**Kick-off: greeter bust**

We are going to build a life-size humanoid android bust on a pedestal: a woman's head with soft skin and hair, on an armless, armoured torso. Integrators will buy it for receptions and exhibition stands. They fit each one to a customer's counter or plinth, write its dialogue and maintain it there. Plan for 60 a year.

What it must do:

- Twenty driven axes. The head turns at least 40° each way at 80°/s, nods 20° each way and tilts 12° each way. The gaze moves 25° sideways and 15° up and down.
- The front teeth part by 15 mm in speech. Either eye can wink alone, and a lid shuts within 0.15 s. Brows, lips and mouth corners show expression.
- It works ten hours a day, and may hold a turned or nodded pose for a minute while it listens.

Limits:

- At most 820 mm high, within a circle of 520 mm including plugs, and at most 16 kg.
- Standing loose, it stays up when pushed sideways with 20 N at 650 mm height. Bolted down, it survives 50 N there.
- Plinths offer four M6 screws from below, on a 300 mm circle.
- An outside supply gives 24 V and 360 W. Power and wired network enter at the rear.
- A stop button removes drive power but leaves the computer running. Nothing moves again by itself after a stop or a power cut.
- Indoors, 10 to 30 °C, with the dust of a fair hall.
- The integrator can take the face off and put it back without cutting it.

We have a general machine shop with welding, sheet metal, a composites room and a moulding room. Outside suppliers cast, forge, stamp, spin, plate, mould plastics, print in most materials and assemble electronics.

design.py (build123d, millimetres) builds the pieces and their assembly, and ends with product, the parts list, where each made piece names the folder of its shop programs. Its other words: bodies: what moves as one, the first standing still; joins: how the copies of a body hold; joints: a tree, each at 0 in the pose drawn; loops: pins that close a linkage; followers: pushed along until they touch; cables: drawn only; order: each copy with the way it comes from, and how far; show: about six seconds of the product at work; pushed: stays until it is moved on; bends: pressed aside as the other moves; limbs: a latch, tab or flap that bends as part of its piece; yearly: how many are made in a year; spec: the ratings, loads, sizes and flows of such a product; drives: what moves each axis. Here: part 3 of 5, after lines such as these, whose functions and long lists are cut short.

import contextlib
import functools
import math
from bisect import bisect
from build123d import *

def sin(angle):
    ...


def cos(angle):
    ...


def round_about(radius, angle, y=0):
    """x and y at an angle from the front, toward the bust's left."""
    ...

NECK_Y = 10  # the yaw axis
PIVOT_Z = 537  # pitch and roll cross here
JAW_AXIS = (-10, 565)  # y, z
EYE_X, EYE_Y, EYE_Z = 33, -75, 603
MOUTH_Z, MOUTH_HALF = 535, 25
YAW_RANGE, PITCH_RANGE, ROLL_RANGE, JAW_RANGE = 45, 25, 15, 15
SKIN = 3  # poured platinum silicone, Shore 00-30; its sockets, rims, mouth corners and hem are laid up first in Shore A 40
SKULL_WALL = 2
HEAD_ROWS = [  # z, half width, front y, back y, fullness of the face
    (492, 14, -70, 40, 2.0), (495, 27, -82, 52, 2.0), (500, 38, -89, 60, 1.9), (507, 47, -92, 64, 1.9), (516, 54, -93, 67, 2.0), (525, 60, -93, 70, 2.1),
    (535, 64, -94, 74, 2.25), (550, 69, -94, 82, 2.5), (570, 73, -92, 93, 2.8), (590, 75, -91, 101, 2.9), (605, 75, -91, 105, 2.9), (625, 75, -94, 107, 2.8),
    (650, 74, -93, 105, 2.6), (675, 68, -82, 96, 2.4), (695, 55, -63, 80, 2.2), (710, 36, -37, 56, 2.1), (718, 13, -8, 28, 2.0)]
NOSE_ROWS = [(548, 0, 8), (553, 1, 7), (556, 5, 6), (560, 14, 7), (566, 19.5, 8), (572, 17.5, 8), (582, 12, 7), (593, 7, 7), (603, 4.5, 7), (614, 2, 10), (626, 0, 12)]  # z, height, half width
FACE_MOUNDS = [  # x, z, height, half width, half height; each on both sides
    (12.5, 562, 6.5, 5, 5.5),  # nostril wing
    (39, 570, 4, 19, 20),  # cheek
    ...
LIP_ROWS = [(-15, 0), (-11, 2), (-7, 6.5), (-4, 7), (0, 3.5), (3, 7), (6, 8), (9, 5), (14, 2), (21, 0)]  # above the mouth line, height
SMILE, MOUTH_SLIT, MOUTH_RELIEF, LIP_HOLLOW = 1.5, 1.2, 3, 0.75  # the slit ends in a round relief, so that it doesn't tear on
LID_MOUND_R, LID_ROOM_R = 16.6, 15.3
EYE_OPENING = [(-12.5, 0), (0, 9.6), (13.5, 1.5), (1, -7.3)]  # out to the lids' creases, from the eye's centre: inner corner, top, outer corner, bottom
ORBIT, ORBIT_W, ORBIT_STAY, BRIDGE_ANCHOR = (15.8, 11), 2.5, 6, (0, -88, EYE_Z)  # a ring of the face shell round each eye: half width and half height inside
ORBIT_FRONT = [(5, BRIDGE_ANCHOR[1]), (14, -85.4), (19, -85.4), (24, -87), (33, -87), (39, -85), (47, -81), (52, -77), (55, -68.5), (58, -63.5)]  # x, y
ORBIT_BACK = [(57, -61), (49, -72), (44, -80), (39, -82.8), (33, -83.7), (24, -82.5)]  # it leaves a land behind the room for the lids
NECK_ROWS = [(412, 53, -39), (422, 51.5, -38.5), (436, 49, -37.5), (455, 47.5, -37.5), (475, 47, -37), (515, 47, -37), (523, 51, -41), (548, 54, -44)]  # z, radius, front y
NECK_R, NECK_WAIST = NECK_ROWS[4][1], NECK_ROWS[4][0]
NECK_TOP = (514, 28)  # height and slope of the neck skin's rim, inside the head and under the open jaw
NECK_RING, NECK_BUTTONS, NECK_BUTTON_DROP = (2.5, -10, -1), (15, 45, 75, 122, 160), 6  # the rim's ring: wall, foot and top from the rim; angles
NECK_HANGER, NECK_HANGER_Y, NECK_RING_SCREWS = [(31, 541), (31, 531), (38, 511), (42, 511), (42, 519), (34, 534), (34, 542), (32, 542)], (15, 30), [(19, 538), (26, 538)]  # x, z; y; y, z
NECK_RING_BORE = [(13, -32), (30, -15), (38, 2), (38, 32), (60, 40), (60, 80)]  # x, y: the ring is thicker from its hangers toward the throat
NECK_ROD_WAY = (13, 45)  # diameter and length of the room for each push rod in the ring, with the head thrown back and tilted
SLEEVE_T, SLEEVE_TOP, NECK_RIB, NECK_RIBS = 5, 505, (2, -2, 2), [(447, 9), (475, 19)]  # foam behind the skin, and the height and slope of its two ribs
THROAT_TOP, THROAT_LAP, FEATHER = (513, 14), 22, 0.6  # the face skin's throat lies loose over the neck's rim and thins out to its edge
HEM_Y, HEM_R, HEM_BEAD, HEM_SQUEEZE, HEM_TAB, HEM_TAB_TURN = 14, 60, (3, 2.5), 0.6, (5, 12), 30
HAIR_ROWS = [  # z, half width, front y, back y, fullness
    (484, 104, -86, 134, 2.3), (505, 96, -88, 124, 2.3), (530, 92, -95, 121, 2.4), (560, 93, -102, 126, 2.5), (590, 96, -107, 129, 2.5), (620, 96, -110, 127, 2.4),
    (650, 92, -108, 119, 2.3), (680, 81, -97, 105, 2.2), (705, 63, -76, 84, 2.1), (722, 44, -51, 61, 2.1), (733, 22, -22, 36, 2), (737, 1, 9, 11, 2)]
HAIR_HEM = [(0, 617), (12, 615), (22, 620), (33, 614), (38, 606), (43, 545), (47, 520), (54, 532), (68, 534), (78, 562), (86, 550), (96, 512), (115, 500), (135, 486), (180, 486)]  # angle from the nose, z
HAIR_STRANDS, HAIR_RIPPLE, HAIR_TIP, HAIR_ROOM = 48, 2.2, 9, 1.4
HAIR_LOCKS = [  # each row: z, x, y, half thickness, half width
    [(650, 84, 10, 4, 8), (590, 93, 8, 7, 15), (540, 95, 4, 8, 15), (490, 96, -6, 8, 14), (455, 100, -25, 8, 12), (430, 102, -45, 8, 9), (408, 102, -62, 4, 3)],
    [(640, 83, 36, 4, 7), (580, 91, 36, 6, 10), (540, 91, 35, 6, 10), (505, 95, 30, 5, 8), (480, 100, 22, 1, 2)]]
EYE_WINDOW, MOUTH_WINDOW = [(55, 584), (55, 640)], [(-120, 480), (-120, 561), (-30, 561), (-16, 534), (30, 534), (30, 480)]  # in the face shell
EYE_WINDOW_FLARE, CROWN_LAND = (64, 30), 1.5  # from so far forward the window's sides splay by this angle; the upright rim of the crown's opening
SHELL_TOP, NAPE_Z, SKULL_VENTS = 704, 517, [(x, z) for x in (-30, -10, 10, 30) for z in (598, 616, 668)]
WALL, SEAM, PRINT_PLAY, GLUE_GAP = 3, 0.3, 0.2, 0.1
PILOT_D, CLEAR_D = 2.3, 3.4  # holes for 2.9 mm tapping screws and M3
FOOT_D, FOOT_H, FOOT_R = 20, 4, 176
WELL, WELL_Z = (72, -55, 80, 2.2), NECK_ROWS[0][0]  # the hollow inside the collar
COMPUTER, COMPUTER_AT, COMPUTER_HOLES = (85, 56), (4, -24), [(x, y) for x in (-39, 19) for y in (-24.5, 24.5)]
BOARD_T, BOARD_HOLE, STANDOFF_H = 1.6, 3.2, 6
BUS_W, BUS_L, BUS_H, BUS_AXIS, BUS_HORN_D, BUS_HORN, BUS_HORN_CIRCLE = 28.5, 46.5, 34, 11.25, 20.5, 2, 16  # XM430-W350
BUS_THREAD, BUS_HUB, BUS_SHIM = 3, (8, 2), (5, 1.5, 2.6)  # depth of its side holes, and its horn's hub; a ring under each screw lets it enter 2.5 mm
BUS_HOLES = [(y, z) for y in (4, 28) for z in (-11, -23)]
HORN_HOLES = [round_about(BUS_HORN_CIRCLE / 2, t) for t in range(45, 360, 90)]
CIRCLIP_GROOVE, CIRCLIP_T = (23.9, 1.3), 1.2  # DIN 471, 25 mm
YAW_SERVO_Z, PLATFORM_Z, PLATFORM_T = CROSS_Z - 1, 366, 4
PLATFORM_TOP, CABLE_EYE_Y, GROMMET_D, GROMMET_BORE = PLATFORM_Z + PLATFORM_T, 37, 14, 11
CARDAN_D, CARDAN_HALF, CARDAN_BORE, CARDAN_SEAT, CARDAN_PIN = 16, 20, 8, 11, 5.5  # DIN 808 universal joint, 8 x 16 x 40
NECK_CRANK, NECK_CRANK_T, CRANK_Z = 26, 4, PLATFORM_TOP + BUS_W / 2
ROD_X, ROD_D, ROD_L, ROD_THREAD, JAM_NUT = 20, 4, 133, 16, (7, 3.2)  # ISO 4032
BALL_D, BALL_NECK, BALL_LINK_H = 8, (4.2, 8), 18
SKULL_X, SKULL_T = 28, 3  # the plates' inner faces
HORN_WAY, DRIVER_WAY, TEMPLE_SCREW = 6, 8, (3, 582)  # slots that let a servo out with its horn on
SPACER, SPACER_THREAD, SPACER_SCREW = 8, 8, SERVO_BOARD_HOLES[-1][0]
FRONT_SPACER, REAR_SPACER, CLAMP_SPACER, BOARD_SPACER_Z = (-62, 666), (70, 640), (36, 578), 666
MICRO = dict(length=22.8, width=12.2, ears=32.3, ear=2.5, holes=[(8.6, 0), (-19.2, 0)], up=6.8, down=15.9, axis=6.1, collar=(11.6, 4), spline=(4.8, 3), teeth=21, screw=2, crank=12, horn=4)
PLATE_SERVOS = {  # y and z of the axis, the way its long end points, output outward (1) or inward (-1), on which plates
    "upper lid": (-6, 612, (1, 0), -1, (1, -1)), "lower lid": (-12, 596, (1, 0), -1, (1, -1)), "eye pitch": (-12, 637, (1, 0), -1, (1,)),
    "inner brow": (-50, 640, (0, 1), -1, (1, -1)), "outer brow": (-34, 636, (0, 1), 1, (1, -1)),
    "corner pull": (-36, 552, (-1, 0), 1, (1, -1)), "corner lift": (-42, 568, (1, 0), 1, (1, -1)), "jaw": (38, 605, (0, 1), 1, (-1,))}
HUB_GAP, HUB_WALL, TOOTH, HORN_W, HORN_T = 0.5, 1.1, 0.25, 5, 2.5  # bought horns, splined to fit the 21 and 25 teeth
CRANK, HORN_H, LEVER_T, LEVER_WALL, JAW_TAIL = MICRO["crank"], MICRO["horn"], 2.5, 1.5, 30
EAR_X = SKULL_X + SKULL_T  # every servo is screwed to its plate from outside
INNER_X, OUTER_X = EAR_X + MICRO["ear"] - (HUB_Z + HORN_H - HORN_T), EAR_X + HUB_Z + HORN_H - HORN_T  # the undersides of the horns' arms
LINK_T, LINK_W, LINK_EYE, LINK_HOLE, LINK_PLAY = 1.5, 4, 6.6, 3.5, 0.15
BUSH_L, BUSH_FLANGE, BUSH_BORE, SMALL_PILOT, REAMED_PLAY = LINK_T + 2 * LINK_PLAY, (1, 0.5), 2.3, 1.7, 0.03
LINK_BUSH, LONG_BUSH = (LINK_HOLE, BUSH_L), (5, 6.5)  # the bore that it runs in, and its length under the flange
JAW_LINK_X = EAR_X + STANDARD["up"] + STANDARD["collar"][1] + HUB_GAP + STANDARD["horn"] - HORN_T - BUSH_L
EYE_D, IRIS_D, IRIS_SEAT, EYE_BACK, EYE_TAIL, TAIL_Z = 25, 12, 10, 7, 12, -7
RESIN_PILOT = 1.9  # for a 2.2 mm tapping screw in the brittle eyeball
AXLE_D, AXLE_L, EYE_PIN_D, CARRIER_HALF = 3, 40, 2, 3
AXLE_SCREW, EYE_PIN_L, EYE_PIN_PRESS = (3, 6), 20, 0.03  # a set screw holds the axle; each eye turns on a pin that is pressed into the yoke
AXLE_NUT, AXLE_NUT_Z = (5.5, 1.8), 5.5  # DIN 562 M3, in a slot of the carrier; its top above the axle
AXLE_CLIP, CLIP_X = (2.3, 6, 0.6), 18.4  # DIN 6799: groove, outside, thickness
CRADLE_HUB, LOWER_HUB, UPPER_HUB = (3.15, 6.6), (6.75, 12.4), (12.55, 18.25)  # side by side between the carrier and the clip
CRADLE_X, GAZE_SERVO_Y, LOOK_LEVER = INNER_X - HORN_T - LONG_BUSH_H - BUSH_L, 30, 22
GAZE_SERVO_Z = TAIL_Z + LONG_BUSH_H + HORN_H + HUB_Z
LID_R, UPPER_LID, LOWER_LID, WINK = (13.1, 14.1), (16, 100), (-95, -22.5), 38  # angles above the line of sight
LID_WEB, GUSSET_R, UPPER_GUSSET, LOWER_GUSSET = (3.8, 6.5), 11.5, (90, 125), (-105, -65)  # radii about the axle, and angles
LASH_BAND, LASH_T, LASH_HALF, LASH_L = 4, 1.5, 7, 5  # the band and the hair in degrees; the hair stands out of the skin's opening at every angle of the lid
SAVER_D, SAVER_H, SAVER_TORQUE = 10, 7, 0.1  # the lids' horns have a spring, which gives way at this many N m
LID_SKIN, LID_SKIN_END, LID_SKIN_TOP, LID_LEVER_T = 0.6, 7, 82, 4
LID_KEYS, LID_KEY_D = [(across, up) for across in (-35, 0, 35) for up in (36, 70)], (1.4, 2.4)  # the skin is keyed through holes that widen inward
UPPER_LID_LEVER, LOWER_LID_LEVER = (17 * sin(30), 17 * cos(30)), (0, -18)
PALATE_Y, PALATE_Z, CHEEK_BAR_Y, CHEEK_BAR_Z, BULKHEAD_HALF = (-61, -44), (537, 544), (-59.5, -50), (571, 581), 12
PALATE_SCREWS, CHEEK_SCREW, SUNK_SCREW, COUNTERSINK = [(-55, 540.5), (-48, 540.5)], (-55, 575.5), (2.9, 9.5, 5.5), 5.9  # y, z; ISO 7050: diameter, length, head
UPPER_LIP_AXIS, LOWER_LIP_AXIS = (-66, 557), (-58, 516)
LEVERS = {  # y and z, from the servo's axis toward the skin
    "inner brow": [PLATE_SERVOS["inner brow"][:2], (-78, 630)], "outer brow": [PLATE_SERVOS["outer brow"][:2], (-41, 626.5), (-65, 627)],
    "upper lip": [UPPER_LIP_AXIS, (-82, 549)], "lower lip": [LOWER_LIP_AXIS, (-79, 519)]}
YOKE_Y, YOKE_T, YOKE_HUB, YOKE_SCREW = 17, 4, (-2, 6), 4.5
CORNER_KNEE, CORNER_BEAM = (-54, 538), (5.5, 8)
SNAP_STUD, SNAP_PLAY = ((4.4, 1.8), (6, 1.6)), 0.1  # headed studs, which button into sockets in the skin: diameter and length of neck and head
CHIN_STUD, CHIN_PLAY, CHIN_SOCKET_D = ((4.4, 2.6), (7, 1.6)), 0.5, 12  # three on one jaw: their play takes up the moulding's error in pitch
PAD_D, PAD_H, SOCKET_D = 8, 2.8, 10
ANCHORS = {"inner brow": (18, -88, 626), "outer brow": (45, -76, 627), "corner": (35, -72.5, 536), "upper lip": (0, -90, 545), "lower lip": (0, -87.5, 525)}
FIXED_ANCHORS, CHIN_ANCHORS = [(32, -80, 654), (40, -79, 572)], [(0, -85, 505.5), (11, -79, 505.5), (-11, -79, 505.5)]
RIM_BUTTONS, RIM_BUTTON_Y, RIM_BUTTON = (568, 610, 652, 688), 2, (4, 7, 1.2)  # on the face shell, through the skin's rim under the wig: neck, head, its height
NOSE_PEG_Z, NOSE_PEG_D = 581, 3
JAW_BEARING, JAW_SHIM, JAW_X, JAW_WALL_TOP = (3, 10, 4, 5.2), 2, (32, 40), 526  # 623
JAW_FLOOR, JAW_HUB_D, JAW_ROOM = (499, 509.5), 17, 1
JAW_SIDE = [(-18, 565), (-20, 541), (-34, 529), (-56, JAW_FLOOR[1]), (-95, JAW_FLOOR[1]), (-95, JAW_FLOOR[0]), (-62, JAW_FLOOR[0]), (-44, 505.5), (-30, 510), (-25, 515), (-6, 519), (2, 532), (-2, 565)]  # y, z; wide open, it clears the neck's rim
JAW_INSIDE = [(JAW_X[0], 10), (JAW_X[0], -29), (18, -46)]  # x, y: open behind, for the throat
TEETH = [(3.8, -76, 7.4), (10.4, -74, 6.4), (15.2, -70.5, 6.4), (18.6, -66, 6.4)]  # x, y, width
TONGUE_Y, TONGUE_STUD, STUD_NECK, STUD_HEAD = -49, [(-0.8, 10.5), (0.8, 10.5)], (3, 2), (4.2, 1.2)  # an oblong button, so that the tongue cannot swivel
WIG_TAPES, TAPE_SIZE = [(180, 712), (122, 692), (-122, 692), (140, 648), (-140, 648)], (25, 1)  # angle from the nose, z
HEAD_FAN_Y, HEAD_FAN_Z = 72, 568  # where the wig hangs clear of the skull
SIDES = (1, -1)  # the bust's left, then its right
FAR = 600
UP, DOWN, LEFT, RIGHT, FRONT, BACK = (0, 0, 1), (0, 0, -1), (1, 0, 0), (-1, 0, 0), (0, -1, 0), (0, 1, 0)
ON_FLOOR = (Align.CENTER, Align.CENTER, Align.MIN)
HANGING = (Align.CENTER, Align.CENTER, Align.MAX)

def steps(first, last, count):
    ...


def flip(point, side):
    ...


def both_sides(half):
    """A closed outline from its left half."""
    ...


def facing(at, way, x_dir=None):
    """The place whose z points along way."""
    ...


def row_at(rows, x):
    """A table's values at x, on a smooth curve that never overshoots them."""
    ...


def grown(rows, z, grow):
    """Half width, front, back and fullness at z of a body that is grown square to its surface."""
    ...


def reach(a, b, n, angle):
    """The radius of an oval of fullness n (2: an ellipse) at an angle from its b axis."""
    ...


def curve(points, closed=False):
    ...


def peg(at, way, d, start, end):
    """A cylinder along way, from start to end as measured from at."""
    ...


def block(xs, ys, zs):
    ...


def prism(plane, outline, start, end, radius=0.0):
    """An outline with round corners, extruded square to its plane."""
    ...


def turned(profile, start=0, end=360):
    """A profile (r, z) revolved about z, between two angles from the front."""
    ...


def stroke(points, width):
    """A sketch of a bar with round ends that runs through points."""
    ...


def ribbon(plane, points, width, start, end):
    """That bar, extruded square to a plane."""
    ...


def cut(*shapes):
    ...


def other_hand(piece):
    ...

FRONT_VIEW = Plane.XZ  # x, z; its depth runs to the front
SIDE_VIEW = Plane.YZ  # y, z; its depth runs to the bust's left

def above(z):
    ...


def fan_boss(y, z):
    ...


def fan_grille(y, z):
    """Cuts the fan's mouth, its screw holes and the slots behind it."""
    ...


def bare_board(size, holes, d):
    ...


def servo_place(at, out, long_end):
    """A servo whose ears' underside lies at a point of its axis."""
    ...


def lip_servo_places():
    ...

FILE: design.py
def servo_seat(place, start, end):
    """Window and pilot holes for a micro servo in a printed wall."""
    half = MICRO["width"] / 2 + 0.25
    window = block((MICRO["axis"] - MICRO["length"] - 0.25, MICRO["axis"] + 0.25), (-half, half), (start, end))
    return [place * shape for shape in (window, *(peg((*p, 0), UP, SMALL_PILOT, start, end) for p in MICRO["holes"]))]


def nose_seat():
    """Where the face shell's peg finds the eye carrier."""
    return 0, EYE_Y - 4, NOSE_PEG_Z


def make_eye_carrier():
    """Palate and cheek bar span the skull plates, with a bulkhead between them; the wall on it rises to the eye axle, and takes the lip servo from the front."""
    (front, back), foot, top, servo = CHEEK_BAR_Y, PALATE_Z[1] - 1, EYE_Z + AXLE_D / 2 + AXLE_SCREW[1], lip_servo_places()[0]
    wall = [(EYE_Y - 2, foot), (back, foot), (back, CHEEK_BAR_Z[1]), (EYE_Y + 4, EYE_Z - 14), (EYE_Y + 4, top), (EYE_Y - 4, top), (EYE_Y - 4, NOSE_PEG_Z - 4)]
    frame = [(BULKHEAD_HALF, foot), (BULKHEAD_HALF, CHEEK_BAR_Z[0] - 10), (SKULL_X, CHEEK_BAR_Z[0]), (SKULL_X, CHEEK_BAR_Z[1] - 1),
             (SKULL_X - 7, CHEEK_BAR_Z[1] - 1), (SKULL_X - 8, CHEEK_BAR_Z[1])]  # its ends step down under the lids' links
    with BuildPart() as carrier:
        add([block((-SKULL_X, SKULL_X), PALATE_Y, PALATE_Z), prism(FRONT_VIEW, both_sides(frame), -back, -front), prism(SIDE_VIEW, wall, -CARRIER_HALF, CARRIER_HALF, 1)])
        add(prism(Plane.XY, both_sides([(CARRIER_HALF, EYE_Y - 3), (SKULL_X - 8, front)]), CHEEK_BAR_Z[1] - 2, CHEEK_BAR_Z[1]))  # gussets
        cut(*servo_seat(servo, -2 * CARRIER_HALF, 0), servo_seat(Pos(0, -8) * servo, -2 * CARRIER_HALF, 0)[0])
        cut(peg((0, EYE_Y, EYE_Z), LEFT, AXLE_D + REAMED_PLAY, -5, 5), peg((0, EYE_Y, EYE_Z), UP, CLEAR_D, 0, top - EYE_Z))
        with Locations((0, EYE_Y, EYE_Z + AXLE_NUT_Z)):
            Box(2 * CARRIER_HALF, *(size + PRINT_PLAY for size in AXLE_NUT), align=HANGING, mode=Mode.SUBTRACT)
        cut(peg((0, EYE_Y + GAZE_SERVO_Y, 0), UP, 9, *PALATE_Z))  # lets a driver reach the eye yaw horn
        cut(peg(nose_seat(), BACK, NOSE_PEG_D + PRINT_PLAY, -1, 6))
        cut(*(peg((side * SKULL_X, *at), (-side, 0, 0), PILOT_D, 0, 9) for side in SIDES for at in (*PALATE_SCREWS, CHEEK_SCREW)))
    return carrier.part


def make_eye_cradle():
    """About the middle of the eye axle."""
    shelf = GAZE_SERVO_Z - MICRO["ear"]
    with BuildPart() as cradle:
        add([block((-8, 8), (YOKE_Y - 4.5, YOKE_Y + 3), (-1, shelf)), block((-8, 8), (YOKE_Y, GAZE_SERVO_Y + 22.5), (shelf - 4, shelf))])
        for side in SIDES:
            span = sorted(side * x for x in CRADLE_HUB)
            add([ribbon(SIDE_VIEW, [(0, 0), (YOKE_Y - 3, 3)], 6, *span), peg((0, 0, 0), LEFT, 9, *span)])
        add([ribbon(SIDE_VIEW, [(0, 0), (0, LOOK_LEVER)], 6, *CRADLE_HUB), peg((0, 0, LOOK_LEVER), LEFT, 6, CRADLE_HUB[1], CRADLE_X)])
        cut(*servo_seat(servo_place((0, GAZE_SERVO_Y, shelf), DOWN, BACK), 0, 4), peg((0, 0, 0), LEFT, AXLE_D + REAMED_PLAY, -10, 10), peg((0, 0, LOOK_LEVER), LEFT, SMALL_PILOT, 0, 10))
        cut(block((-9, 9), (YOKE_Y - 2.6, YOKE_Y + 4), (-5, 2)))
        with Locations((YOKE_SCREW, YOKE_Y), (-YOKE_SCREW, YOKE_Y)):
            Hole(1.25)
    return cradle.part

def make_eye_yoke():
    with BuildPart() as yoke:
        with BuildSketch():
            add(stroke(both_sides([(EYE_X, 0), (EYE_X, YOKE_Y)]), 5))
        extrude(amount=YOKE_T / 2, both=True)
        add([peg((side * EYE_X, 0, 0), UP, 5, *YOKE_HUB) for side in SIDES])
        with Locations((EYE_X, 0), (-EYE_X, 0)):
            Hole((EYE_PIN_D - EYE_PIN_PRESS) / 2)
        with Locations((YOKE_SCREW, YOKE_Y), (-YOKE_SCREW, YOKE_Y)):
            Hole(SMALL_PILOT / 2)
    return yoke.part


def make_eyeball():
    with BuildPart() as eye:
        Sphere(EYE_D / 2, rotation=(90, 0, 0))
        cut(peg((0, 0, 0), BACK, EYE_D, EYE_BACK, EYE_D), peg((0, 0, 0), FRONT, IRIS_D + 0.1, IRIS_SEAT, EYE_D))
        cut(prism(Plane.XY, both_sides([(2.5, -3.2), (9, EYE_BACK + 1)]), -2.2, 2.2))  # room for the yoke
        cut(ribbon(Plane.XY, [(0, 0), (0, EYE_BACK)], 6, 0, YOKE_HUB[1] + PRINT_PLAY))  # and its hub
        cut(block((-EYE_D, EYE_D), (3.5, EYE_D), (-EYE_D, TAIL_Z)))  # and for the tie bar
        add(ribbon(Plane.XY, [(0, 5), (0, EYE_TAIL)], 5.6, TAIL_Z, TAIL_Z + 4.4))
        Hole((EYE_PIN_D + REAMED_PLAY) / 2)
        with Locations((0, EYE_TAIL)):
            Cylinder(RESIN_PILOT / 2, -TAIL_Z, align=HANGING, mode=Mode.SUBTRACT)
    return eye.part


def lid_plane(angle):
    """Through the eye axle, at an angle above the line of sight."""
    return Plane((0, 0, 0), x_dir=LEFT, z_dir=(0, -sin(angle), -cos(angle)))


def lid(angles, gusset, hub, lever):
    """A spherical shell about the left eye's centre. A web and a deep gusset join it to its lever and to a reamed hub at the side of the nose."""
    hub, link_x = [x - EYE_X for x in hub], INNER_X - EYE_X
    root = min(*angles, *gusset), max(*angles, *gusset)
    with BuildPart() as shell:
        with BuildSketch(lid_plane(angles[1])):
            Circle(LID_R[1])
            Circle(LID_R[0], mode=Mode.SUBTRACT)
            with Locations((0, LID_WEB[0])):
                Rectangle(80, 20, align=(Align.CENTER, Align.MAX), mode=Mode.SUBTRACT)
        revolve(axis=Axis.X, revolution_arc=angles[1] - angles[0])
        for (low, high), radius in ((root, LID_WEB[1]), (gusset, GUSSET_R)):
            with BuildSketch(lid_plane(high)):
                with Locations((hub[0], LID_WEB[0])):
                    Rectangle(-hub[0], radius - LID_WEB[0], align=Align.MIN)
                Circle(LID_R[0], mode=Mode.SUBTRACT)
                with Locations((hub[0], 2)):
                    Rectangle(hub[1] - hub[0] - 1, 3, align=Align.MIN)
            revolve(axis=Axis.X, revolution_arc=high - low)
        add([peg((0, 0, 0), LEFT, 6.8, *hub), ribbon(SIDE_VIEW, [(0, 0), lever], 5.6, hub[1] - LID_LEVER_T, hub[1]), peg((0, *lever), LEFT, 5.6, hub[1], link_x)])
        cut(peg((0, 0, 0), LEFT, AXLE_D + REAMED_PLAY, *hub), peg((link_x, *lever), RIGHT, SMALL_PILOT, 0, 7))
        cut(peg((0, 0, 0), BACK, EYE_D + 2 * PRINT_PLAY, 0, EYE_D))  # the eyeball comes in from behind
    return shell.part


def lid_keys():
    ways = [Vector(sin(across), -cos(across) * cos(up), cos(across) * sin(up)) for across, up in LID_KEYS]
    return [Solid.make_cone(LID_KEY_D[1] / 2, LID_KEY_D[0] / 2, LID_R[1] - LID_R[0] + 0.4, Plane(way * (LID_R[0] - 0.2), z_dir=way)) for way in ways]


def make_left_upper_lid():
    with BuildPart() as shell:
        add(lid(UPPER_LID, UPPER_GUSSET, UPPER_HUB, UPPER_LID_LEVER))
        cut(*lid_keys())
    return shell.part


def make_right_upper_lid():
    return other_hand(make_left_upper_lid())


def make_left_lower_lid():
    return lid(LOWER_LID, LOWER_GUSSET, LOWER_HUB, LOWER_LID_LEVER)


def make_right_lower_lid():
    return other_hand(make_left_lower_lid())


def snap_stud(anchor, play=0.0, size=SNAP_STUD):
    """A headed stud that points forward; with play, its socket."""
    (neck_d, low), (head_d, high) = size
    neck, head, top = neck_d / 2 + play, head_d / 2 + play, low + high + play
    return facing(anchor, FRONT) * turned([(0, -0.5), (neck, -0.5), (neck, low - play), (head, low - play), (head, low + 0.6), (head - 1, top), (0, top)])


def anchor_pad(start, anchor, d):
    """A round arm from start to a pad with its stud."""
    end = Vector(anchor) + Vector(0, PAD_H, 0)
    add([peg(start, end - Vector(start), d, 0, (end - Vector(start)).length), peg(anchor, BACK, PAD_D, 0, PAD_H + d / 2), snap_stud(anchor)])


def horn_outline(axis, tip, grow, servo=MICRO):
    with BuildSketch() as outline:
        add(stroke([axis, tip], HORN_W + 2 * grow))
        with Locations(axis):
            Circle(servo["spline"][0] / 2 + HUB_WALL + grow)
    return outline.sketch


def skin_lever(name, foot, out):
    """A lever whose pocket fits over a servo's horn; foot is the x of the underside of the horn's arm."""
    path, tip, plane, way, height = LEVERS[name], horn_tip(name, 1), SIDE_VIEW.offset(foot), (out, 0, 0), HORN_T + LEVER_T
    with BuildPart() as lever:
        with BuildSketch(plane):
            add([stroke(path, 5), horn_outline(path[0], tip, PRINT_PLAY + LEVER_WALL)])
        extrude(amount=height, dir=way)
        anchor_pad((foot + out * height / 2, *path[-1]), ANCHORS[name], 4.6)
        with BuildSketch(plane):
            add(horn_outline(path[0], tip, PRINT_PLAY / 2))
        extrude(amount=HORN_T, dir=way, mode=Mode.SUBTRACT)
        cut(peg((foot, *path[0]), way, 4.6, 0, height), peg((foot, *tip), way, BUSH_BORE, 0, height))
    return lever.part


def make_left_inner_brow_lever():
    return skin_lever("inner brow", INNER_X, -1)


def make_right_inner_brow_lever():
    return other_hand(make_left_inner_brow_lever())


def make_left_outer_brow_lever():
    return skin_lever("outer brow", OUTER_X, 1)


def make_right_outer_brow_lever():
    return other_hand(make_left_outer_brow_lever())


def make_upper_lip_lever():
    return skin_lever("upper lip", CARRIER_HALF + OUTER_X - EAR_X, 1)


def make_lower_lip_lever():
    return skin_lever("lower lip", CARRIER_HALF + OUTER_X - EAR_X, 1)


def corner_pin():
    y, z = PLATE_SERVOS["corner pull"][:2]
    return y, z - CRANK


def make_left_corner_arm():
    (wide, deep), face, pin, front = CORNER_BEAM, OUTER_X - BUSH_L, corner_pin(), (CORNER_KNEE[0] - 7, CORNER_KNEE[1] - 0.8)
    inner = OUTER_X - LONG_BUSH[1] + LINK_PLAY
    with BuildPart() as arm:
        add([ribbon(SIDE_VIEW, [pin, front], deep, face - wide, face), peg((0, *pin), LEFT, deep, face, OUTER_X - LINK_PLAY)])
        anchor_pad((face - wide / 2, *front), ANCHORS["corner"], wide)
        cut(peg((inner, *pin), RIGHT, deep + 1, 0, wide), peg((inner, *pin), LEFT, LONG_BUSH[0], 0, LONG_BUSH[1]), peg((face, *CORNER_KNEE), RIGHT, SMALL_PILOT, 0, wide))
    return arm.part


def make_right_corner_arm():
    return other_hand(make_left_corner_arm())


def jaw_tail():
    return JAW_AXIS[0] + JAW_TAIL, JAW_AXIS[1]


def make_jaw():
    """Two deep branches and a solid chin, which lies in the skin's own."""
    y, z = LOWER_LIP_AXIS
    servo = lip_servo_places()[1]
    with BuildPart() as jaw:
        add(prism(SIDE_VIEW, JAW_SIDE, -JAW_X[1], JAW_X[1]) & plain_face(SKIN + JAW_ROOM, NECK_Y, 5))
        add(peg((0, *JAW_AXIS), LEFT, JAW_HUB_D, -JAW_X[1], JAW_X[1]))
        cut(prism(Plane.XY, both_sides(JAW_INSIDE), JAW_FLOOR[0], FAR), block((-JAW_INSIDE[-1][0] - 6, JAW_INSIDE[-1][0] + 6), (-FAR, 0), (JAW_FLOOR[1], FAR)))
        cut(*(peg(p, FRONT, CHIN_SOCKET_D + 2 * JAW_ROOM, 0, 12) for p in CHIN_ANCHORS))
        add([snap_stud(p, size=CHIN_STUD) for p in CHIN_ANCHORS])
        with BuildSketch(SIDE_VIEW.offset(-JAW_X[1])), Locations(JAW_AXIS):
            Polygon((0, -8), (8, -14), (JAW_TAIL, -4.5), (JAW_TAIL, 4.5), (0, 7), align=None)
        extrude(amount=JAW_X[1] - JAW_X[0])
        add(peg((0, *jaw_tail()), RIGHT, 9, JAW_X[0], JAW_LINK_X))
        add(block((-CARRIER_HALF, CARRIER_HALF), (y - 17, y + 23), (z - 10, JAW_WALL_TOP)))
        cut(*servo_seat(servo, -2 * CARRIER_HALF, 0), servo_seat(Pos(0, 0, 8) * servo, -2 * CARRIER_HALF, 0)[0])
        cut(servo * peg((*MICRO["holes"][1], 0), UP, 5, 0, JAW_X[1]))  # lets a driver reach the lip servo
        (neck, low), (head, high) = STUD_NECK, STUD_HEAD
        add(ribbon(Plane((0, TONGUE_Y, JAW_WALL_TOP)), TONGUE_STUD, neck, 0, low))
        with BuildSketch(Plane((0, TONGUE_Y, JAW_WALL_TOP + low))):
            add(stroke(TONGUE_STUD, head))
        extrude(amount=high, taper=25)
        cut(peg((0, *JAW_AXIS), LEFT, JAW_BEARING[1] + REAMED_PLAY, -JAW_X[1], JAW_X[1]), peg((-JAW_LINK_X, *jaw_tail()), LEFT, SMALL_PILOT, 0, JAW_LINK_X - JAW_X[0]))
    return jaw.part


def make_dental_arch():
    """Teeth up, on a web that is glued to the jaw; turned over, it is the upper arch."""
    with BuildPart() as arch:
        for x, y, width in TEETH:
            with Locations((x, y), (-x, y)):
                Cone(width / 2, width / 2 - 0.8, 8, align=ON_FLOOR)
        add(prism(Plane.XY, both_sides([(x, y) for x, y, _ in TEETH]), 0, 2))
        add(ribbon(Plane.XY, both_sides([(x, y) for x, y, _ in TEETH[::-1]]), 3, 0, 6.5))
    return arch.part


def make_tongue():
    with BuildPart() as tongue:
        for z, a, b in ((0, 13, 16), (2.5, 11.5, 14.5), (4, 7, 10)):
            with BuildSketch(Plane.XY.offset(z)):
                Ellipse(a, b)
        loft()
        cut(ribbon(Plane.XY, TONGUE_STUD, STUD_NECK[0], 0, 5), ribbon(Plane.XY, TONGUE_STUD, STUD_HEAD[0] + PRINT_PLAY, STUD_NECK[1], 5))
    return tongue.part


# ================================================================ skin and hair
def bell(x, half):
    return math.exp(-((x / half) ** 2))


def mouth_line(x):
    return MOUTH_Z + SMILE * min((x / MOUTH_HALF) ** 2, 1.5)


def sculpt(x, y, z, inside=False):
    """The y of the skin over a point of the plain head: nose, lips, cheeks and lids."""
    height, half = row_at(NOSE_ROWS, z)
    full = math.exp(-abs(x / (0.8 * MOUTH_HALF)) ** 3)
    lip = full * row_at(LIP_ROWS, (z - mouth_line(x)) / (0.45 + 0.55 * full))[0]
    y -= sum(h * bell(x - s * at_x, w) * bell(z - at_z, t) for at_x, at_z, h, w, t in (FACE_MOUNDS[1:] if inside else FACE_MOUNDS) for s in SIDES)
    if inside:  # the core follows cheeks, chin and lips, so that the skin stays thin where it moves
        return y - 0.55 * height * bell(x, 0.8 * half) - LIP_HOLLOW * lip
    y -= height * bell(x, 1.25 * half) + lip
    off_eye = math.hypot(0.85 * (abs(x) - EYE_X), z - EYE_Z)
    lid = EYE_Y - LID_MOUND_R + off_eye**2 / (2 * LID_MOUND_R) + off_eye**4 / (7 * LID_MOUND_R**3)
    blend = max(3 - abs(y - lid), 0)
    return min(y, lid) - blend**2 / 12


def face_section(z, depth, back, count, features):
    a, front, _, n = grown(HEAD_ROWS, z, -depth)
    points = []
    for u in steps(-1, 1, count):
        t = 90 * u * (0.45 + 0.55 * u * u) if features else 90 * u
        x, y = a * reach(1, 1, n, t) * sin(t), NECK_Y - (NECK_Y - front) * reach(1, 1, n, t) * cos(t)
        points.append((x, back if abs(u) == 1 else sculpt(x, y, z, depth > 0) if features else y, z))
    return Wire([curve(points), Edge.make_line(points[-1], points[0])])


def head_levels(depth, pitch):
    """Heights of sections, about a pitch apart along the head's profile."""
    z, top, levels = HEAD_ROWS[0][0] + depth, HEAD_ROWS[-1][0] - depth, []
    while z < top:
        levels.append(z)
        z += pitch(z) / math.hypot(1, row_at(HEAD_ROWS, z + 1)[1] - row_at(HEAD_ROWS, z)[1])
    return [levels[0] + (v - levels[0]) * (top - levels[0]) / (levels[-1] - levels[0]) for v in levels]


@functools.cache
def face_form():
    """The face as sculpted: the master of the mould."""
    return Solid.make_loft([face_section(z, 0, NECK_Y, 61, True) for z in head_levels(0, lambda z: row_at([(490, 4), (525, 2), (565, 2.2), (615, 3), (660, 10)], z)[0])])


@functools.cache
def face_core():
    """The room inside the skin."""
    return Solid.make_loft([face_section(z, SKIN, NECK_Y + 1, 41, True) for z in head_levels(SKIN, lambda z: row_at([(490, 4.5), (525, 2.8), (550, 3), (570, 5), (615, 5), (660, 10)], z)[0])])


def eye_line(side, names, lift=0.0):
    return [(side * (EYE_X + EYE_OPENING[k][0]), EYE_Z + EYE_OPENING[k][1] + lift) for k in names]


def face_openings():
    """Eyes and mouth."""
    with BuildPart() as openings:
        with BuildSketch(Plane.XZ.offset(-EYE_Y - 8)):
            for side in SIDES:
                with BuildLine():
                    ThreePointArc(*eye_line(side, (0, 1, 2)))
                    ThreePointArc(*eye_line(side, (2, 3, 0)))
                make_face()
            right, middle, left = ((x, mouth_line(x)) for x in (MOUTH_RELIEF / 2 - MOUTH_HALF, 0, MOUTH_HALF - MOUTH_RELIEF / 2))
            SlotArc(Edge.make_three_point_arc(right, middle, left), MOUTH_SLIT)
            with Locations(right, left):
                Circle(MOUTH_RELIEF / 2)
        extrude(amount=50, dir=FRONT)
    return openings.part


def lid_rooms():
    return [Pos(side * EYE_X, EYE_Y, EYE_Z) * Rot(0, 0, 90) * Solid.make_sphere(LID_ROOM_R) for side in SIDES]


def orbits(play, back):
    """Two rings round the eyes, on stays from the temples and the cheeks. They lie in a groove of the skin, and hold its rims off the lids when the brows move."""
    a, b = ORBIT
    with BuildPart() as rings:
        with BuildSketch(FRONT_VIEW):
            with Locations((0, EYE_Z)):
                Rectangle(FAR, ORBIT_STAY + 2 * play)
            with Locations((EYE_X, EYE_Z), (-EYE_X, EYE_Z)):
                Rectangle(ORBIT_STAY + 2 * play, EYE_Z - EYE_WINDOW[0][1] + WALL + play, align=(Align.CENTER, Align.MAX))
                Ellipse(a + ORBIT_W + play, b + ORBIT_W + play)
                Ellipse(a - play, b - play, mode=Mode.SUBTRACT)
        extrude(amount=120)
        add(prism(Plane.XY, both_sides([(x, y - play) for x, y in ORBIT_FRONT] + back), 0, 2 * FAR), mode=Mode.INTERSECT)
    return rings.part


def neck_way():
    return peg((0, NECK_Y, 0), UP, 2 * (NECK_R + GLUE_GAP), NECK_WAIST, THROAT_TOP[0] + 10)


@functools.cache
def mask_form():
    """The face with its throat."""
    r, (z, slope) = NECK_R + GLUE_GAP + FEATHER, THROAT_TOP
    rings = [(neck_plane(z + dz, slope), r + dr) for dz, dr in ((-THROAT_LAP, 0), (2, 4.5))]
    throat = Solid.make_loft([Wire([Edge.make_ellipse(size / cos(slope), size, plane)]) for plane, size in rings])
    return face_form() + (throat & block((-FAR, FAR), (-FAR, NECK_Y), (0, FAR)))


def moving_anchors():
    return [flip(p, side) for p in ANCHORS.values() for side in (SIDES if p[0] else (1,))]


def scalp_spot(angle, z):
    """A point of the plain head, and the way out there."""
    def at(t, level):
        a, front, back, n = row_at(HEAD_ROWS, level)
        return Vector(*round_about(reach(a, NECK_Y - front, n, t) if cos(t) > 0 else reach(a, back - NECK_Y, 2, t), t, NECK_Y), level)
    return at(angle, z), (at(angle + 1, z) - at(angle - 1, z)).cross(at(angle, z + 1) - at(angle, z - 1)).normalized()


def button_spots():
    return [scalp_spot(side * math.degrees(math.atan2(row_at(HEAD_ROWS, z)[0], NECK_Y - RIM_BUTTON_Y)), z) for z in RIM_BUTTONS for side in SIDES]


def tape_spots():
    return [(at + out * SEAM, out) for at, out in (scalp_spot(*p) for p in WIG_TAPES)]


def button_holes():
    return [peg(*s, RIM_BUTTON[0] + 2 * SNAP_PLAY, -SKIN - 1, 1) for s in button_spots()]


def skin_room():
    """The core of the mould: the room inside the skin, with a socket for each stud."""
    anchors = [*moving_anchors(), *fixed_anchors(), BRIDGE_ANCHOR]
    with BuildPart() as room:
        add(face_core())
        cut(*(peg(p, FRONT, SOCKET_D, SNAP_PLAY, 14) for p in anchors), *(peg(p, FRONT, CHIN_SOCKET_D, CHIN_PLAY, 14) for p in CHIN_ANCHORS))
        add(lid_rooms() + [snap_stud(p, SNAP_PLAY) for p in anchors] + [snap_stud(p, CHIN_PLAY, CHIN_STUD) for p in CHIN_ANCHORS])
        add(orbits(SNAP_PLAY, ORBIT_BACK[:1]))
    return room.part


def make_face_skin():
    with BuildPart() as skin:
        add(mask_form())
        cut(skin_room())
        cut(neck_way(), face_openings(), *button_holes())
    return skin.part


def neck_plane(z, slope):
    """Across the neck, rising toward the nape."""
    return Plane((0, NECK_Y, z), x_dir=(0, cos(slope), sin(slope)), z_dir=(0, -sin(slope), cos(slope)))


@functools.cache
def neck_body(depth):
    """The neck, so far under its surface: it sweeps in from the hem to its waist, and is turned from there up."""
    upper = [(r - depth, z) for z, r, _ in NECK_ROWS if z >= NECK_WAIST]
    with BuildPart() as neck:
        for z in steps(WELL_Z + (-0.5 if depth else 1), NECK_WAIST, 5):
            r, front = row_at(NECK_ROWS, z)
            with BuildSketch(Plane((0, front + r, z), x_dir=round_about(1, 170), z_dir=UP)):
                Circle(r - depth)
        loft()
        add(Pos(0, NECK_Y) * turned([(0, NECK_WAIST), *upper, (0, upper[-1][1])], 170, 530))
    return neck.part


def neck_slab(level, low, high):
    """All between two sloping planes, so far above a level."""
    z, slope = level
    return neck_plane(z, slope) * block((-100, 100), (-100, 100), (low * cos(slope), high * cos(slope)))


def neck_band(level, wall, low, high):
    """A hoop that lies against the inside of the neck skin."""
    return (neck_body(SKIN) & neck_slab(level, low, high)) - neck_body(SKIN + wall)


def neck_button_spots():
    """Points of the neck skin under its rim, and the way out there."""
    spots, (top, slope) = [], NECK_TOP
    for t in (side * angle for angle in NECK_BUTTONS for side in SIDES):
        z = top - NECK_BUTTON_DROP - NECK_R * cos(t) * sin(slope) / cos(slope)
        low, r, high = (row_at(NECK_ROWS, z + dz)[0] for dz in (-1, 0, 1))
        spots.append((Vector(*round_about(r, t, NECK_Y), z), Vector(*round_about(2, t), low - high).normalized()))
    return spots


def neck_buttons(play=0.0):
    """Buttons whose heads lie sunk in the neck skin; with play, their holes."""
    (neck, head, high), top = RIM_BUTTON, 1 if play else -SEAM
    profile = [(neck / 2 + play, -SKIN - 1.5), (neck / 2 + play, -high - play), (head / 2 + play, -high - play), (head / 2 + play, top)]
    return [facing(*s) * turned([(0, -SKIN - 1.5), *profile, (0, top)]) for s in neck_button_spots()]


def hem(play, squeeze):
    """The neck's flat hem on z = 0, with its bead and the two tabs that key it."""
    r, top, (wide, high) = HEM_R + play, SKIN - squeeze, HEM_BEAD
    with BuildPart() as flange:
        add(turned([(0, 0), (r, 0), (r, top + high), (r - wide - 2 * play, top + high), (r - wide - 2 * play, top), (0, top)]))
        Box(2 * (r + HEM_TAB[0]), HEM_TAB[1] + 2 * play, top, rotation=(0, 0, HEM_TAB_TURN), align=ON_FLOOR)
    return flange.part


def neck_form():
    """The neck as sculpted, with its hem."""
    with BuildPart() as form:
        add([neck_body(0), Pos(0, HEM_Y, WELL_Z) * hem(0, 0)])
        split(bisect_by=neck_plane(*NECK_TOP), keep=Keep.BOTTOM)
    return form.part


def make_neck_skin():
    with BuildPart() as neck:
        add(neck_form())
        cut(neck_body(SKIN))
        cut(*neck_buttons(SNAP_PLAY))
    return neck.part


def make_neck_ring():  # it hangs from the skull plates, and the neck skin's rim is buttoned onto it all round
    with BuildPart() as ring:
        add(neck_slab(NECK_TOP, *NECK_RING[1:]) - (neck_body(SKIN + GLUE_GAP + NECK_RING[0]) & prism(Plane.XY, both_sides(NECK_RING_BORE), 0, FAR)))
        add([prism(FRONT_VIEW, [flip(p, side) for p in NECK_HANGER], -NECK_HANGER_Y[1], -NECK_HANGER_Y[0]) & neck_slab(NECK_TOP, NECK_RING[1], 50) for side in SIDES])
        add(neck_body(SKIN + GLUE_GAP), mode=Mode.INTERSECT)
        add(neck_buttons())
        cut(*(peg((0, *p), LEFT, CLEAR_D, -NECK_R, NECK_R) for p in NECK_RING_SCREWS))
        lean = (sin(ROLL_RANGE) * cos(PITCH_RANGE), sin(PITCH_RANGE), -cos(ROLL_RANGE) * cos(PITCH_RANGE))
        cut(*(peg((side * ROD_X, NECK_Y + NECK_CRANK, PIVOT_Z), flip(lean, side), NECK_ROD_WAY[0], 0, NECK_ROD_WAY[1]) for side in SIDES))
    return ring.part


def make_lower_neck_rib():
    with BuildPart() as rib:
        add(neck_band(NECK_RIBS[0], *NECK_RIB))
    return rib.part


def make_upper_neck_rib():
    with BuildPart() as rib:
        add(neck_band(NECK_RIBS[1], *NECK_RIB))
    return rib.part


def sleeve_span():
    """All between the foam sleeve's ends."""
    return block((-90, 90), (NECK_Y - 70, NECK_Y + 70), (WELL_Z + WALL, SLEEVE_TOP)) - neck_slab(NECK_TOP, NECK_RING[1] - 1, 50)


def sleeve_form():
    """The outside of the foam sleeve, with a groove for each rib."""
    wall, low, high = NECK_RIB
    with BuildPart() as form:
        add(neck_body(SKIN) & sleeve_span())
        cut(*(neck_slab(level, low, high) - neck_body(SKIN + wall) for level in NECK_RIBS))
    return form.part


def make_neck_sleeve():  # soft foam; with its ribs it keeps the twisted skin from folding
    with BuildPart() as sleeve:
        add(sleeve_form())
        cut(neck_body(SKIN + SLEEVE_T))
    return sleeve.part


def radius_of(rows, z, angle, grow=0.0):
    a, front, back, n = grown(rows, z, grow)
    return reach(a, NECK_Y - front if cos(angle) > 0 else back - NECK_Y, n, angle)


def hair_section(angle, crest):
    """The wig cut along one strand, from the crown to the hem; crest: 0 in a parting, 1 on a strand's ridge."""
    hem = row_at(HAIR_HEM, abs(angle))[0] + HAIR_TIP * (1 - crest)
    crown, widest = HAIR_ROWS[-1][0], HAIR_ROWS[5][0]
    outer, inner = [], []
    for u in steps(0, 1, 12):
        z = crown - (crown - hem) * (1 - cos(90 * u))
        r = radius_of(HAIR_ROWS, z, angle) - HAIR_RIPPLE * (1 - crest) * min(4 * u, 1) - 4 * u**8
        outer.append((r, z))
        z = HEAD_ROWS[-1][0] + 2 - (HEAD_ROWS[-1][0] + 2 - hem) * (1 - cos(90 * u))
        scalp = radius_of(HEAD_ROWS, max(z, widest), angle, HAIR_ROOM + 1) if u else outer[0][0]
        inner.append((scalp, z))
    flare = outer[-1][0] - 1.5 - inner[-1][0]
    inner = [(r + min(flare * u**7, max(over[0] - r - 1.5 - 30 * (1 - u), 0)), z) for (r, z), over, u in zip(inner, outer, steps(0, 1, 12))]
    outer, inner = ([(*round_about(r, angle, NECK_Y), z) for r, z in line] for line in (outer, inner))
    return Wire([curve(outer), Edge.make_line(outer[-1], inner[-1]), curve(inner[::-1]), Edge.make_line(inner[0], outer[0])])


def hair_lock(rows, side):
    sections = []
    for z in steps(rows[-1][0], rows[0][0], 12):
        x, y, a, b = row_at(rows[::-1], z)
        ridges = [(side * (x + a * cos(t) * (1 if k % 2 else 0.72)), y + b * sin(t), z) for k, t in enumerate(range(0, 360, 30))]
        sections.append(Wire.make_polygon(ridges))
    return Solid.make_loft(sections)


def make_wig():
    count = 3 * HAIR_STRANDS
    sections = [hair_section(t, (0.75 + 0.25 * cos(137 * abs(k - count / 2))) if k % 3 else 0) for k, t in enumerate(steps(-179.93, 179.93, count + 1))]
    with BuildPart() as wig:
        add(Solid.make_loft(sections, ruled=True))
        add([hair_lock(rows, side) for rows in HAIR_LOCKS for side in SIDES] + [peg(*s, *TAPE_SIZE, 9) for s in tape_spots()])
    return wig.part


def make_iris():
    with BuildPart() as iris:
        Sphere(EYE_D / 2)
        add(peg((0, 0, 0), FRONT, IRIS_D, IRIS_SEAT, EYE_D), mode=Mode.INTERSECT)
    return iris.part


def lid_cover(low, high):
    """A thin layer on the upper lid's shell, between two angles."""
    with BuildPart() as cover:
        with BuildSketch(lid_plane(high)):
            Circle(LID_R[1] + LID_SKIN)
            Circle(LID_R[1], mode=Mode.SUBTRACT)
            with Locations((0, LID_SKIN_END)):
                Rectangle(40, 30, align=(Align.CENTER, Align.MAX), mode=Mode.SUBTRACT)
        revolve(axis=Axis.X, revolution_arc=high - low)
    return cover.part


def make_lashes():
    root = math.sqrt((LID_R[1] + LID_SKIN) ** 2 - LASH_HALF**2)
    with BuildPart() as lashes:
        add(lid_cover(UPPER_LID[0], UPPER_LID[0] + LASH_BAND) & block((-LASH_HALF, LASH_HALF), (-EYE_D, 0), (0, EYE_D)))
        with BuildSketch(lid_plane(UPPER_LID[0] + LASH_T)):
            with Locations((0, root - 2)):
                Ellipse(LASH_HALF, LID_R[1] + LASH_L + 2 - root)
            Circle(LID_R[1], mode=Mode.SUBTRACT)
        revolve(axis=Axis.X, revolution_arc=LASH_T)
    return lashes.part


def make_lid_skin():  # it slides under the face skin at the lid's crease, instead of folding there
    with BuildPart() as skin:
        add([lid_cover(UPPER_LID[0] + LASH_BAND, LID_SKIN_TOP), *lid_keys()])
        Sphere(LID_R[0], mode=Mode.SUBTRACT)
    return skin.part


def plain_face(depth, back, pitch=10):
    return Solid.make_loft([face_section(z, depth, back, 21, False) for z in head_levels(depth, lambda z: pitch)])


def fixed_anchors():
    return [flip(p, side) for p in FIXED_ANCHORS for side in SIDES]


def eye_window():
    ((half, low), (_, high)), (start, flare) = EYE_WINDOW, EYE_WINDOW_FLARE
    with BuildPart() as window:
        for forward in (40, 120):
            with BuildSketch(FRONT_VIEW.offset(forward)), Locations((0, (low + high) / 2)):
                RectangleRounded(2 * (half + (forward - start) * sin(flare) / cos(flare)), high - low, 8)
        loft(ruled=True)
    return window.part


def make_face_shell():
    outer, (neck, head, high) = plain_face(SKIN + SEAM, NECK_Y), RIM_BUTTON
    screws = [(side * SPACER_SCREW, FRONT_SPACER[0] - SPACER / 2, FRONT_SPACER[1]) for side in SIDES]
    temples = [((side * EAR_X, *TEMPLE_SCREW), (side, 0, 0)) for side in SIDES]
    bosses = [*(peg(p, FRONT, 10, 0, 30) for p in screws), *(peg(p, FRONT, SOCKET_D + 4, -SKULL_WALL, 20) for p in fixed_anchors()),
              *(peg(*s, 9, 0, 50) for s in temples), peg(nose_seat(), FRONT, 5.4, 0, 20)]
    button = turned([(0, -SKIN - 1.5), (neck / 2, -SKIN - 1.5), (neck / 2, SNAP_PLAY), (head / 2, SNAP_PLAY), (head / 2, high - SEAM), (head / 2 - 1, high), (0, high)])
    with BuildPart() as shell:
        add(outer - above(SHELL_TOP))
        cut(plain_face(SKIN + SEAM + SKULL_WALL, NECK_Y + 1).cut(*bosses))
        cut(prism(SIDE_VIEW, MOUTH_WINDOW, -100, 100, 5), eye_window())
        extrude(Face(face_section(SHELL_TOP - CROWN_LAND, SKIN + SEAM + SKULL_WALL, NECK_Y + 2, 21, False)), 2 * CROWN_LAND, both=True, mode=Mode.SUBTRACT)
        cut(*(peg(p, FRONT, CLEAR_D, 0, 4) for p in screws), *(peg(*s, CLEAR_D, 0, WALL) for s in temples))
        cut(*(peg(p, FRONT, 6.5, 4, 30) for p in screws), *(peg(*s, 6.2, WALL, 50) for s in temples), *(peg(p, FRONT, SOCKET_D + 0.8, 0, 25) for p in fixed_anchors()))
        add([*(snap_stud(p) for p in fixed_anchors()), *(facing(*s) * button for s in button_spots()), peg(nose_seat(), BACK, NOSE_PEG_D, 0, 5)])
        add([orbits(0, ORBIT_BACK).cut(*lid_rooms()), snap_stud(BRIDGE_ANCHOR)])
    return shell.part

def back_of_head(depth, front):
    sections = []
    for z in head_levels(depth, lambda z: 10):
        a, _, back, _ = grown(HEAD_ROWS, z, -depth)
        points = [(a * sin(t), front if abs(t) == 90 else NECK_Y + (back - NECK_Y) * cos(t), z) for t in range(-90, 91, 15)]
        sections.append(Wire([curve(points), Edge.make_line(points[-1], points[0])]))
    return Solid.make_loft(sections)


def make_skull_cap():  # its fan blows between the skull plates, and the air leaves by the vents and the nape
    screws = [(side * SPACER_SCREW, REAR_SPACER[0] + SPACER / 2, REAR_SPACER[1]) for side in SIDES]
    with BuildPart() as cap:
        add(back_of_head(0, NECK_Y + SEAM))
        add([peg(*s, TAPE_SIZE[0] + 1, -5, 0) for s in tape_spots()])
        cut(back_of_head(SKULL_WALL, NECK_Y - 1).cut(*(peg(p, BACK, 10, 0, 40) for p in screws), fan_boss(HEAD_FAN_Y, HEAD_FAN_Z)))
        split(bisect_by=Plane.XY.offset(NAPE_Z))
        cut(*(peg(p, BACK, CLEAR_D, 0, 4) for p in screws), *(peg((x, 60, z), BACK, 8, 0, 60) for x, z in SKULL_VENTS))
        cut(*(peg(p, BACK, 6.5, 4, 40) for p in screws))
        fan_grille(HEAD_FAN_Y, HEAD_FAN_Z)
    return cap.part


# ================================================================ bought parts
SCREW_HEADS = {"ISO4762": {2: (3.8, 2), 2.5: (4.5, 2.5), 3: (5.5, 3), 4: (7, 4), 5: (8.5, 5), 6: (10, 6)}, "ISO7380": {3: (5.7, 1.65), 4: (7.6, 2.2)},
               "ISO7045": {2: (4, 1.6), 2.5: (5, 2.1), 3: (5.6, 2.4)}, "TAPPING": {2.2: (4.2, 1.8), 2.9: (5.5, 2.4)}}
LOCK_NUTS = {3: (5.5, 4), 5: (8, 6.2)}  # ISO 10511


def make_screw(standard, d, length):
    head, height = SCREW_HEADS[standard][d]
    tip = [(0.14 * d, -length), (d / 2, 0.8 * d - length)] if standard == "TAPPING" else [(d / 2, -length)]
    crown = [(head / 2, height)] if standard == "ISO4762" else [(head / 2, 0.5 * height), (0.32 * head, height)]
    with BuildPart() as screw:
        add(turned([(0, -length), *tip, (d / 2, 0), (head / 2, 0), *crown, (0, height)]))
        with BuildSketch(Plane.XY.offset(height)):
            RegularPolygon(0.4 * d, 6)
        extrude(amount=-0.6 * height, mode=Mode.SUBTRACT)
    return screw.part


def make_sunk_screw(d, length, head):
    with BuildPart() as screw:
        add(turned([(0, -length), (0.14 * d, -length), (d / 2, 0.8 * d - length), (d / 2, (d - head) / 2), (head / 2, 0), (0, 0)]))
        with BuildSketch():
            RegularPolygon(0.4 * d, 6)
        extrude(amount=-1, mode=Mode.SUBTRACT)
    return screw.part


def make_set_screw(d, length):
    with BuildPart() as screw:
        Cylinder(d / 2, length, align=HANGING)
        with BuildSketch():
            RegularPolygon(d / 4, 6, major_radius=False)
        extrude(amount=-2, mode=Mode.SUBTRACT)
    return screw.part


def make_hexagon_bolt(d, length, flats, height):
    with BuildPart() as bolt:
        with BuildSketch():
            RegularPolygon(flats / 2, 6, major_radius=False)
        extrude(amount=height)
        Cylinder(d / 2, length, align=HANGING)
    return bolt.part


def make_nut(d, flats, height):
    with BuildPart() as nut:
        with BuildSketch():
            RegularPolygon(flats / 2, 6, major_radius=False)
            Circle(d / 2, mode=Mode.SUBTRACT)
        extrude(amount=height)
    return nut.part


def make_square_nut(d, flats, height):
    with BuildPart() as nut:
        Box(flats, flats, height, align=HANGING)
        Hole(d / 2)
    return nut.part


def make_round(d, height, bore=0.0):
    """A washer, bearing ring, pin or pad."""
    with BuildPart() as disc:
        Cylinder(d / 2, height, align=ON_FLOOR)
        if bore:
            Hole(bore / 2)
    return disc.part


def make_inner_ring(bearing):
    return make_round(bearing[3], bearing[2], bearing[0])


def make_outer_ring(bearing):
    _, outside, width, inner = bearing
    shield, race = inner / 2 + 0.05, outside / 2 - (inner - bearing[0]) / 2 + 0.3
    with BuildPart() as ring:
        add(turned([(shield, 0.3), (race, 0.3), (race, 0), (outside / 2, 0), (outside / 2, width), (race, width), (race, width - 0.3), (shield, width - 0.3)]))
    return ring.part


def make_circlip():
    with BuildPart() as clip:
        with BuildSketch():
            Circle(14.2)
            with Locations((13.8, 3.2), (13.8, -3.2)):
                Circle(2.2)
                Circle(1, mode=Mode.SUBTRACT)
            Circle(CIRCLIP_GROOVE[0] / 2, mode=Mode.SUBTRACT)
            Rectangle(20, 1.6, align=(Align.MIN, Align.CENTER), mode=Mode.SUBTRACT)
        extrude(amount=CIRCLIP_T)
    return clip.part


def make_grommet():
    bore, r = GROMMET_BORE / 2, GROMMET_D / 2
    with BuildPart() as grommet:
        add(turned([(bore, -1.5), (r - 0.3, -1.5), (r + 0.6, 0), (r, 0), (r, PLATFORM_T), (r + 2, PLATFORM_T), (r + 1.5, PLATFORM_T + 1.5), (bore, PLATFORM_T + 1.5)]))
        cut(block((0, GROMMET_D), (0, GLUE_GAP), (-GROMMET_D, GROMMET_D)))
    return grommet.part


def make_foot():
    with BuildPart() as foot:
        Cone(0.42 * FOOT_D, FOOT_D / 2, FOOT_H, align=HANGING)
    return foot.part


def make_standoff(d):
    with BuildPart() as standoff:
        with BuildSketch():
            RegularPolygon(d / 2 + 1.25, 6, major_radius=False)
        extrude(amount=STANDOFF_H)
        Cylinder(d / 2, 6, align=HANGING)
        cut(peg((0, 0, STANDOFF_H), DOWN, d, 0, 4.5))
    return standoff.part


def make_servo_case(servo):
    middle, top = servo["axis"] - servo["length"] / 2, servo["up"] + servo["collar"][1]
    with BuildPart() as case:
        with BuildSketch(Plane.XY.offset(-servo["down"])), Locations((middle, 0)):
            Rectangle(servo["length"], servo["width"])
        extrude(amount=servo["up"] + servo["down"])
        with BuildSketch():
            with Locations((middle, 0)):
                Rectangle(servo["ears"], servo["width"] - 0.6)
            with Locations(*servo["holes"]):
                Circle(0.56 * servo["screw"], mode=Mode.SUBTRACT)
        extrude(amount=servo["ear"])
        Cylinder(servo["collar"][0] / 2, top, align=ON_FLOOR)
        cut(peg((0, 0, top), DOWN, servo["spline"][0] + 0.1, 0, 2))
    return case.part


def spline(servo, play=0.0):
    r, count = servo["spline"][0] / 2 + play, 2 * servo["teeth"]
    return [round_about(r - TOOTH * (k % 2), 360 * k / count) for k in range(count)]


def make_servo_output(servo):
    (d, height), foot = servo["spline"], servo["up"] + servo["collar"][1]
    with BuildPart() as output:
        add([peg((0, 0, foot), DOWN, d, 0, 2), prism(Plane.XY, spline(servo, -0.01), foot, foot + height)])
        cut(peg((0, 0, foot + height), DOWN, servo["screw"], 0, height + 1.3))
    return output.part


def make_servo_horn(servo):
    top, tip = servo["horn"], (servo["crank"], 0)
    with BuildPart() as horn:
        with BuildSketch(Plane.XY.offset(top)):
            add(horn_outline((0, 0), tip, 0, servo))
        extrude(amount=-HORN_T)
        Cylinder(servo["spline"][0] / 2 + HUB_WALL, top, align=ON_FLOOR)
        cut(prism(Plane.XY, spline(servo), 0, servo["spline"][1] - HUB_GAP))
        Hole((servo["screw"] + SEAM) / 2)
        with Locations(tip):
            Hole(2 / 2)
    return horn.part


def make_servo_saver():
    with BuildPart() as saver:
        add(make_servo_horn(MICRO))
        with BuildSketch():
            Circle(SAVER_D / 2)
            Circle(MICRO["spline"][0] / 2 + SEAM, mode=Mode.SUBTRACT)
        extrude(amount=SAVER_H)
    return saver.part


def make_eye_axle():
    groove, _, width = AXLE_CLIP
    half = [(AXLE_D / 2, CLIP_X - 0.05), (groove / 2, CLIP_X - 0.05), (groove / 2, CLIP_X + width), (AXLE_D / 2, CLIP_X + width), (AXLE_D / 2, AXLE_L / 2 - SEAM), (AXLE_D / 2 - SEAM, AXLE_L / 2), (0, AXLE_L / 2)]
    with BuildPart() as axle:
        add(turned(half + [(r, -z) for r, z in reversed(half)]))
    return axle.part


def make_axle_clip():
    groove, outside, width = AXLE_CLIP
    with BuildPart() as clip:
        with BuildSketch():
            Circle(outside / 2)
            Circle(groove / 2, mode=Mode.SUBTRACT)
            Rectangle(outside, 0.85 * groove, align=(Align.MIN, Align.CENTER), mode=Mode.SUBTRACT)
        extrude(amount=width)
    return clip.part


def make_bus_servo_case():
    with BuildPart() as case:
        with Locations((0, BUS_L / 2 - BUS_AXIS)):
            Box(BUS_W, BUS_L, BUS_H, align=HANGING)
        chamfer(case.edges().filter_by(Axis.Z), 2)
        cut(peg((0, 0, 0), DOWN, 10.1, 0, 4), peg((0, 0, 0), DOWN, BUS_HORN_D + 0.5, 0, 1))
        cut(*(peg((side * BUS_W / 2, y, z), (-side, 0, 0), 2.5, 0, BUS_THREAD) for y, z in BUS_HOLES for side in SIDES))
    return case.part


def make_bus_servo_horn():
    with BuildPart() as horn:
        add([peg((0, 0, 0), UP, BUS_HORN_D, -0.5, BUS_HORN), peg((0, 0, 0), UP, 10, -4, 1), peg((0, 0, BUS_HORN), UP, BUS_HUB[0], 0, BUS_HUB[1])])
        with Locations(*HORN_HOLES):
            Hole(1)
    return horn.part


def make_cardan_yoke(pin_way):
    """The hub hangs below the joint's middle; the ears carry trunnions along x."""
    with BuildPart() as yoke:
        add([ribbon(SIDE_VIEW, [(0, -9), (0, 0)], 7, *sorted((side * 4.6, side * 9))) for side in SIDES] + [block((-9, 9), (-9, 9), (-CARDAN_HALF, -7.5))])
        Cylinder(CARDAN_D / 2, 4 * CARDAN_HALF, mode=Mode.INTERSECT)
        cut(peg((0, 0, 0), LEFT, 4.06, -9, 9), peg((0, 0, -CARDAN_HALF), UP, CARDAN_BORE, 0, CARDAN_SEAT), peg((0, 0, CARDAN_PIN - CARDAN_HALF), pin_way, 3, -9, 9))
    return yoke.part


def make_cardan_cross():
    with BuildPart() as cross:
        Box(9.1, 9.1, 6)
        chamfer(cross.edges().filter_by(Axis.Z), 2)
        add([peg((0, 0, 0), way, 4, -7.6, 7.6) for way in (LEFT, BACK)])
    return cross.part


def make_ball_link():
    with BuildPart() as eye:
        Cylinder(6, 3.5, rotation=(0, 90, 0))
        add([peg((0, 0, 0), DOWN, 7, 7.5, BALL_LINK_H), block((-1.7, 1.7), (-3, 3), (-8, -4))])
        Sphere(BALL_D / 2 + 0.03, rotation=(0, 90, 0), mode=Mode.SUBTRACT)
        cut(peg((0, 0, -BALL_LINK_H), UP, ROD_D, 0, 9.5))
    return eye.part


def make_link_ball():
    with BuildPart() as ball:
        Sphere(BALL_D / 2)
        add([peg((0, 0, 0), UP, 4.6, -BALL_NECK[0], BALL_NECK[1]), peg((0, 0, BALL_NECK[1]), DOWN, 6.5, 0, 1.5)])
        Hole(1.55)
    return ball.part


def make_converter(size, pitch):
    with BuildPart() as converter:
        Box(*size, align=ON_FLOOR)
        Box(pitch + 10, 16, 3, align=ON_FLOOR)
        with Locations((0, 0, size[2])), GridLocations(6, 1, 7, 1):
            Box(3, size[1], 5, align=HANGING, mode=Mode.SUBTRACT)
        with Locations((pitch / 2, 0), (-pitch / 2, 0)):
            Hole(2.25)
    return converter.part


def make_computer():
    with BuildPart() as computer:
        add(bare_board(COMPUTER, COMPUTER_HOLES, 2.8))
        with Locations((33, 0, BOARD_T)), GridLocations(1, 18, 1, 3):
            Box(19, 15, 15, align=ON_FLOOR)
        with Locations((-12, 0, BOARD_T)):
            Box(30, 30, 8, align=ON_FLOOR)
    return computer.part
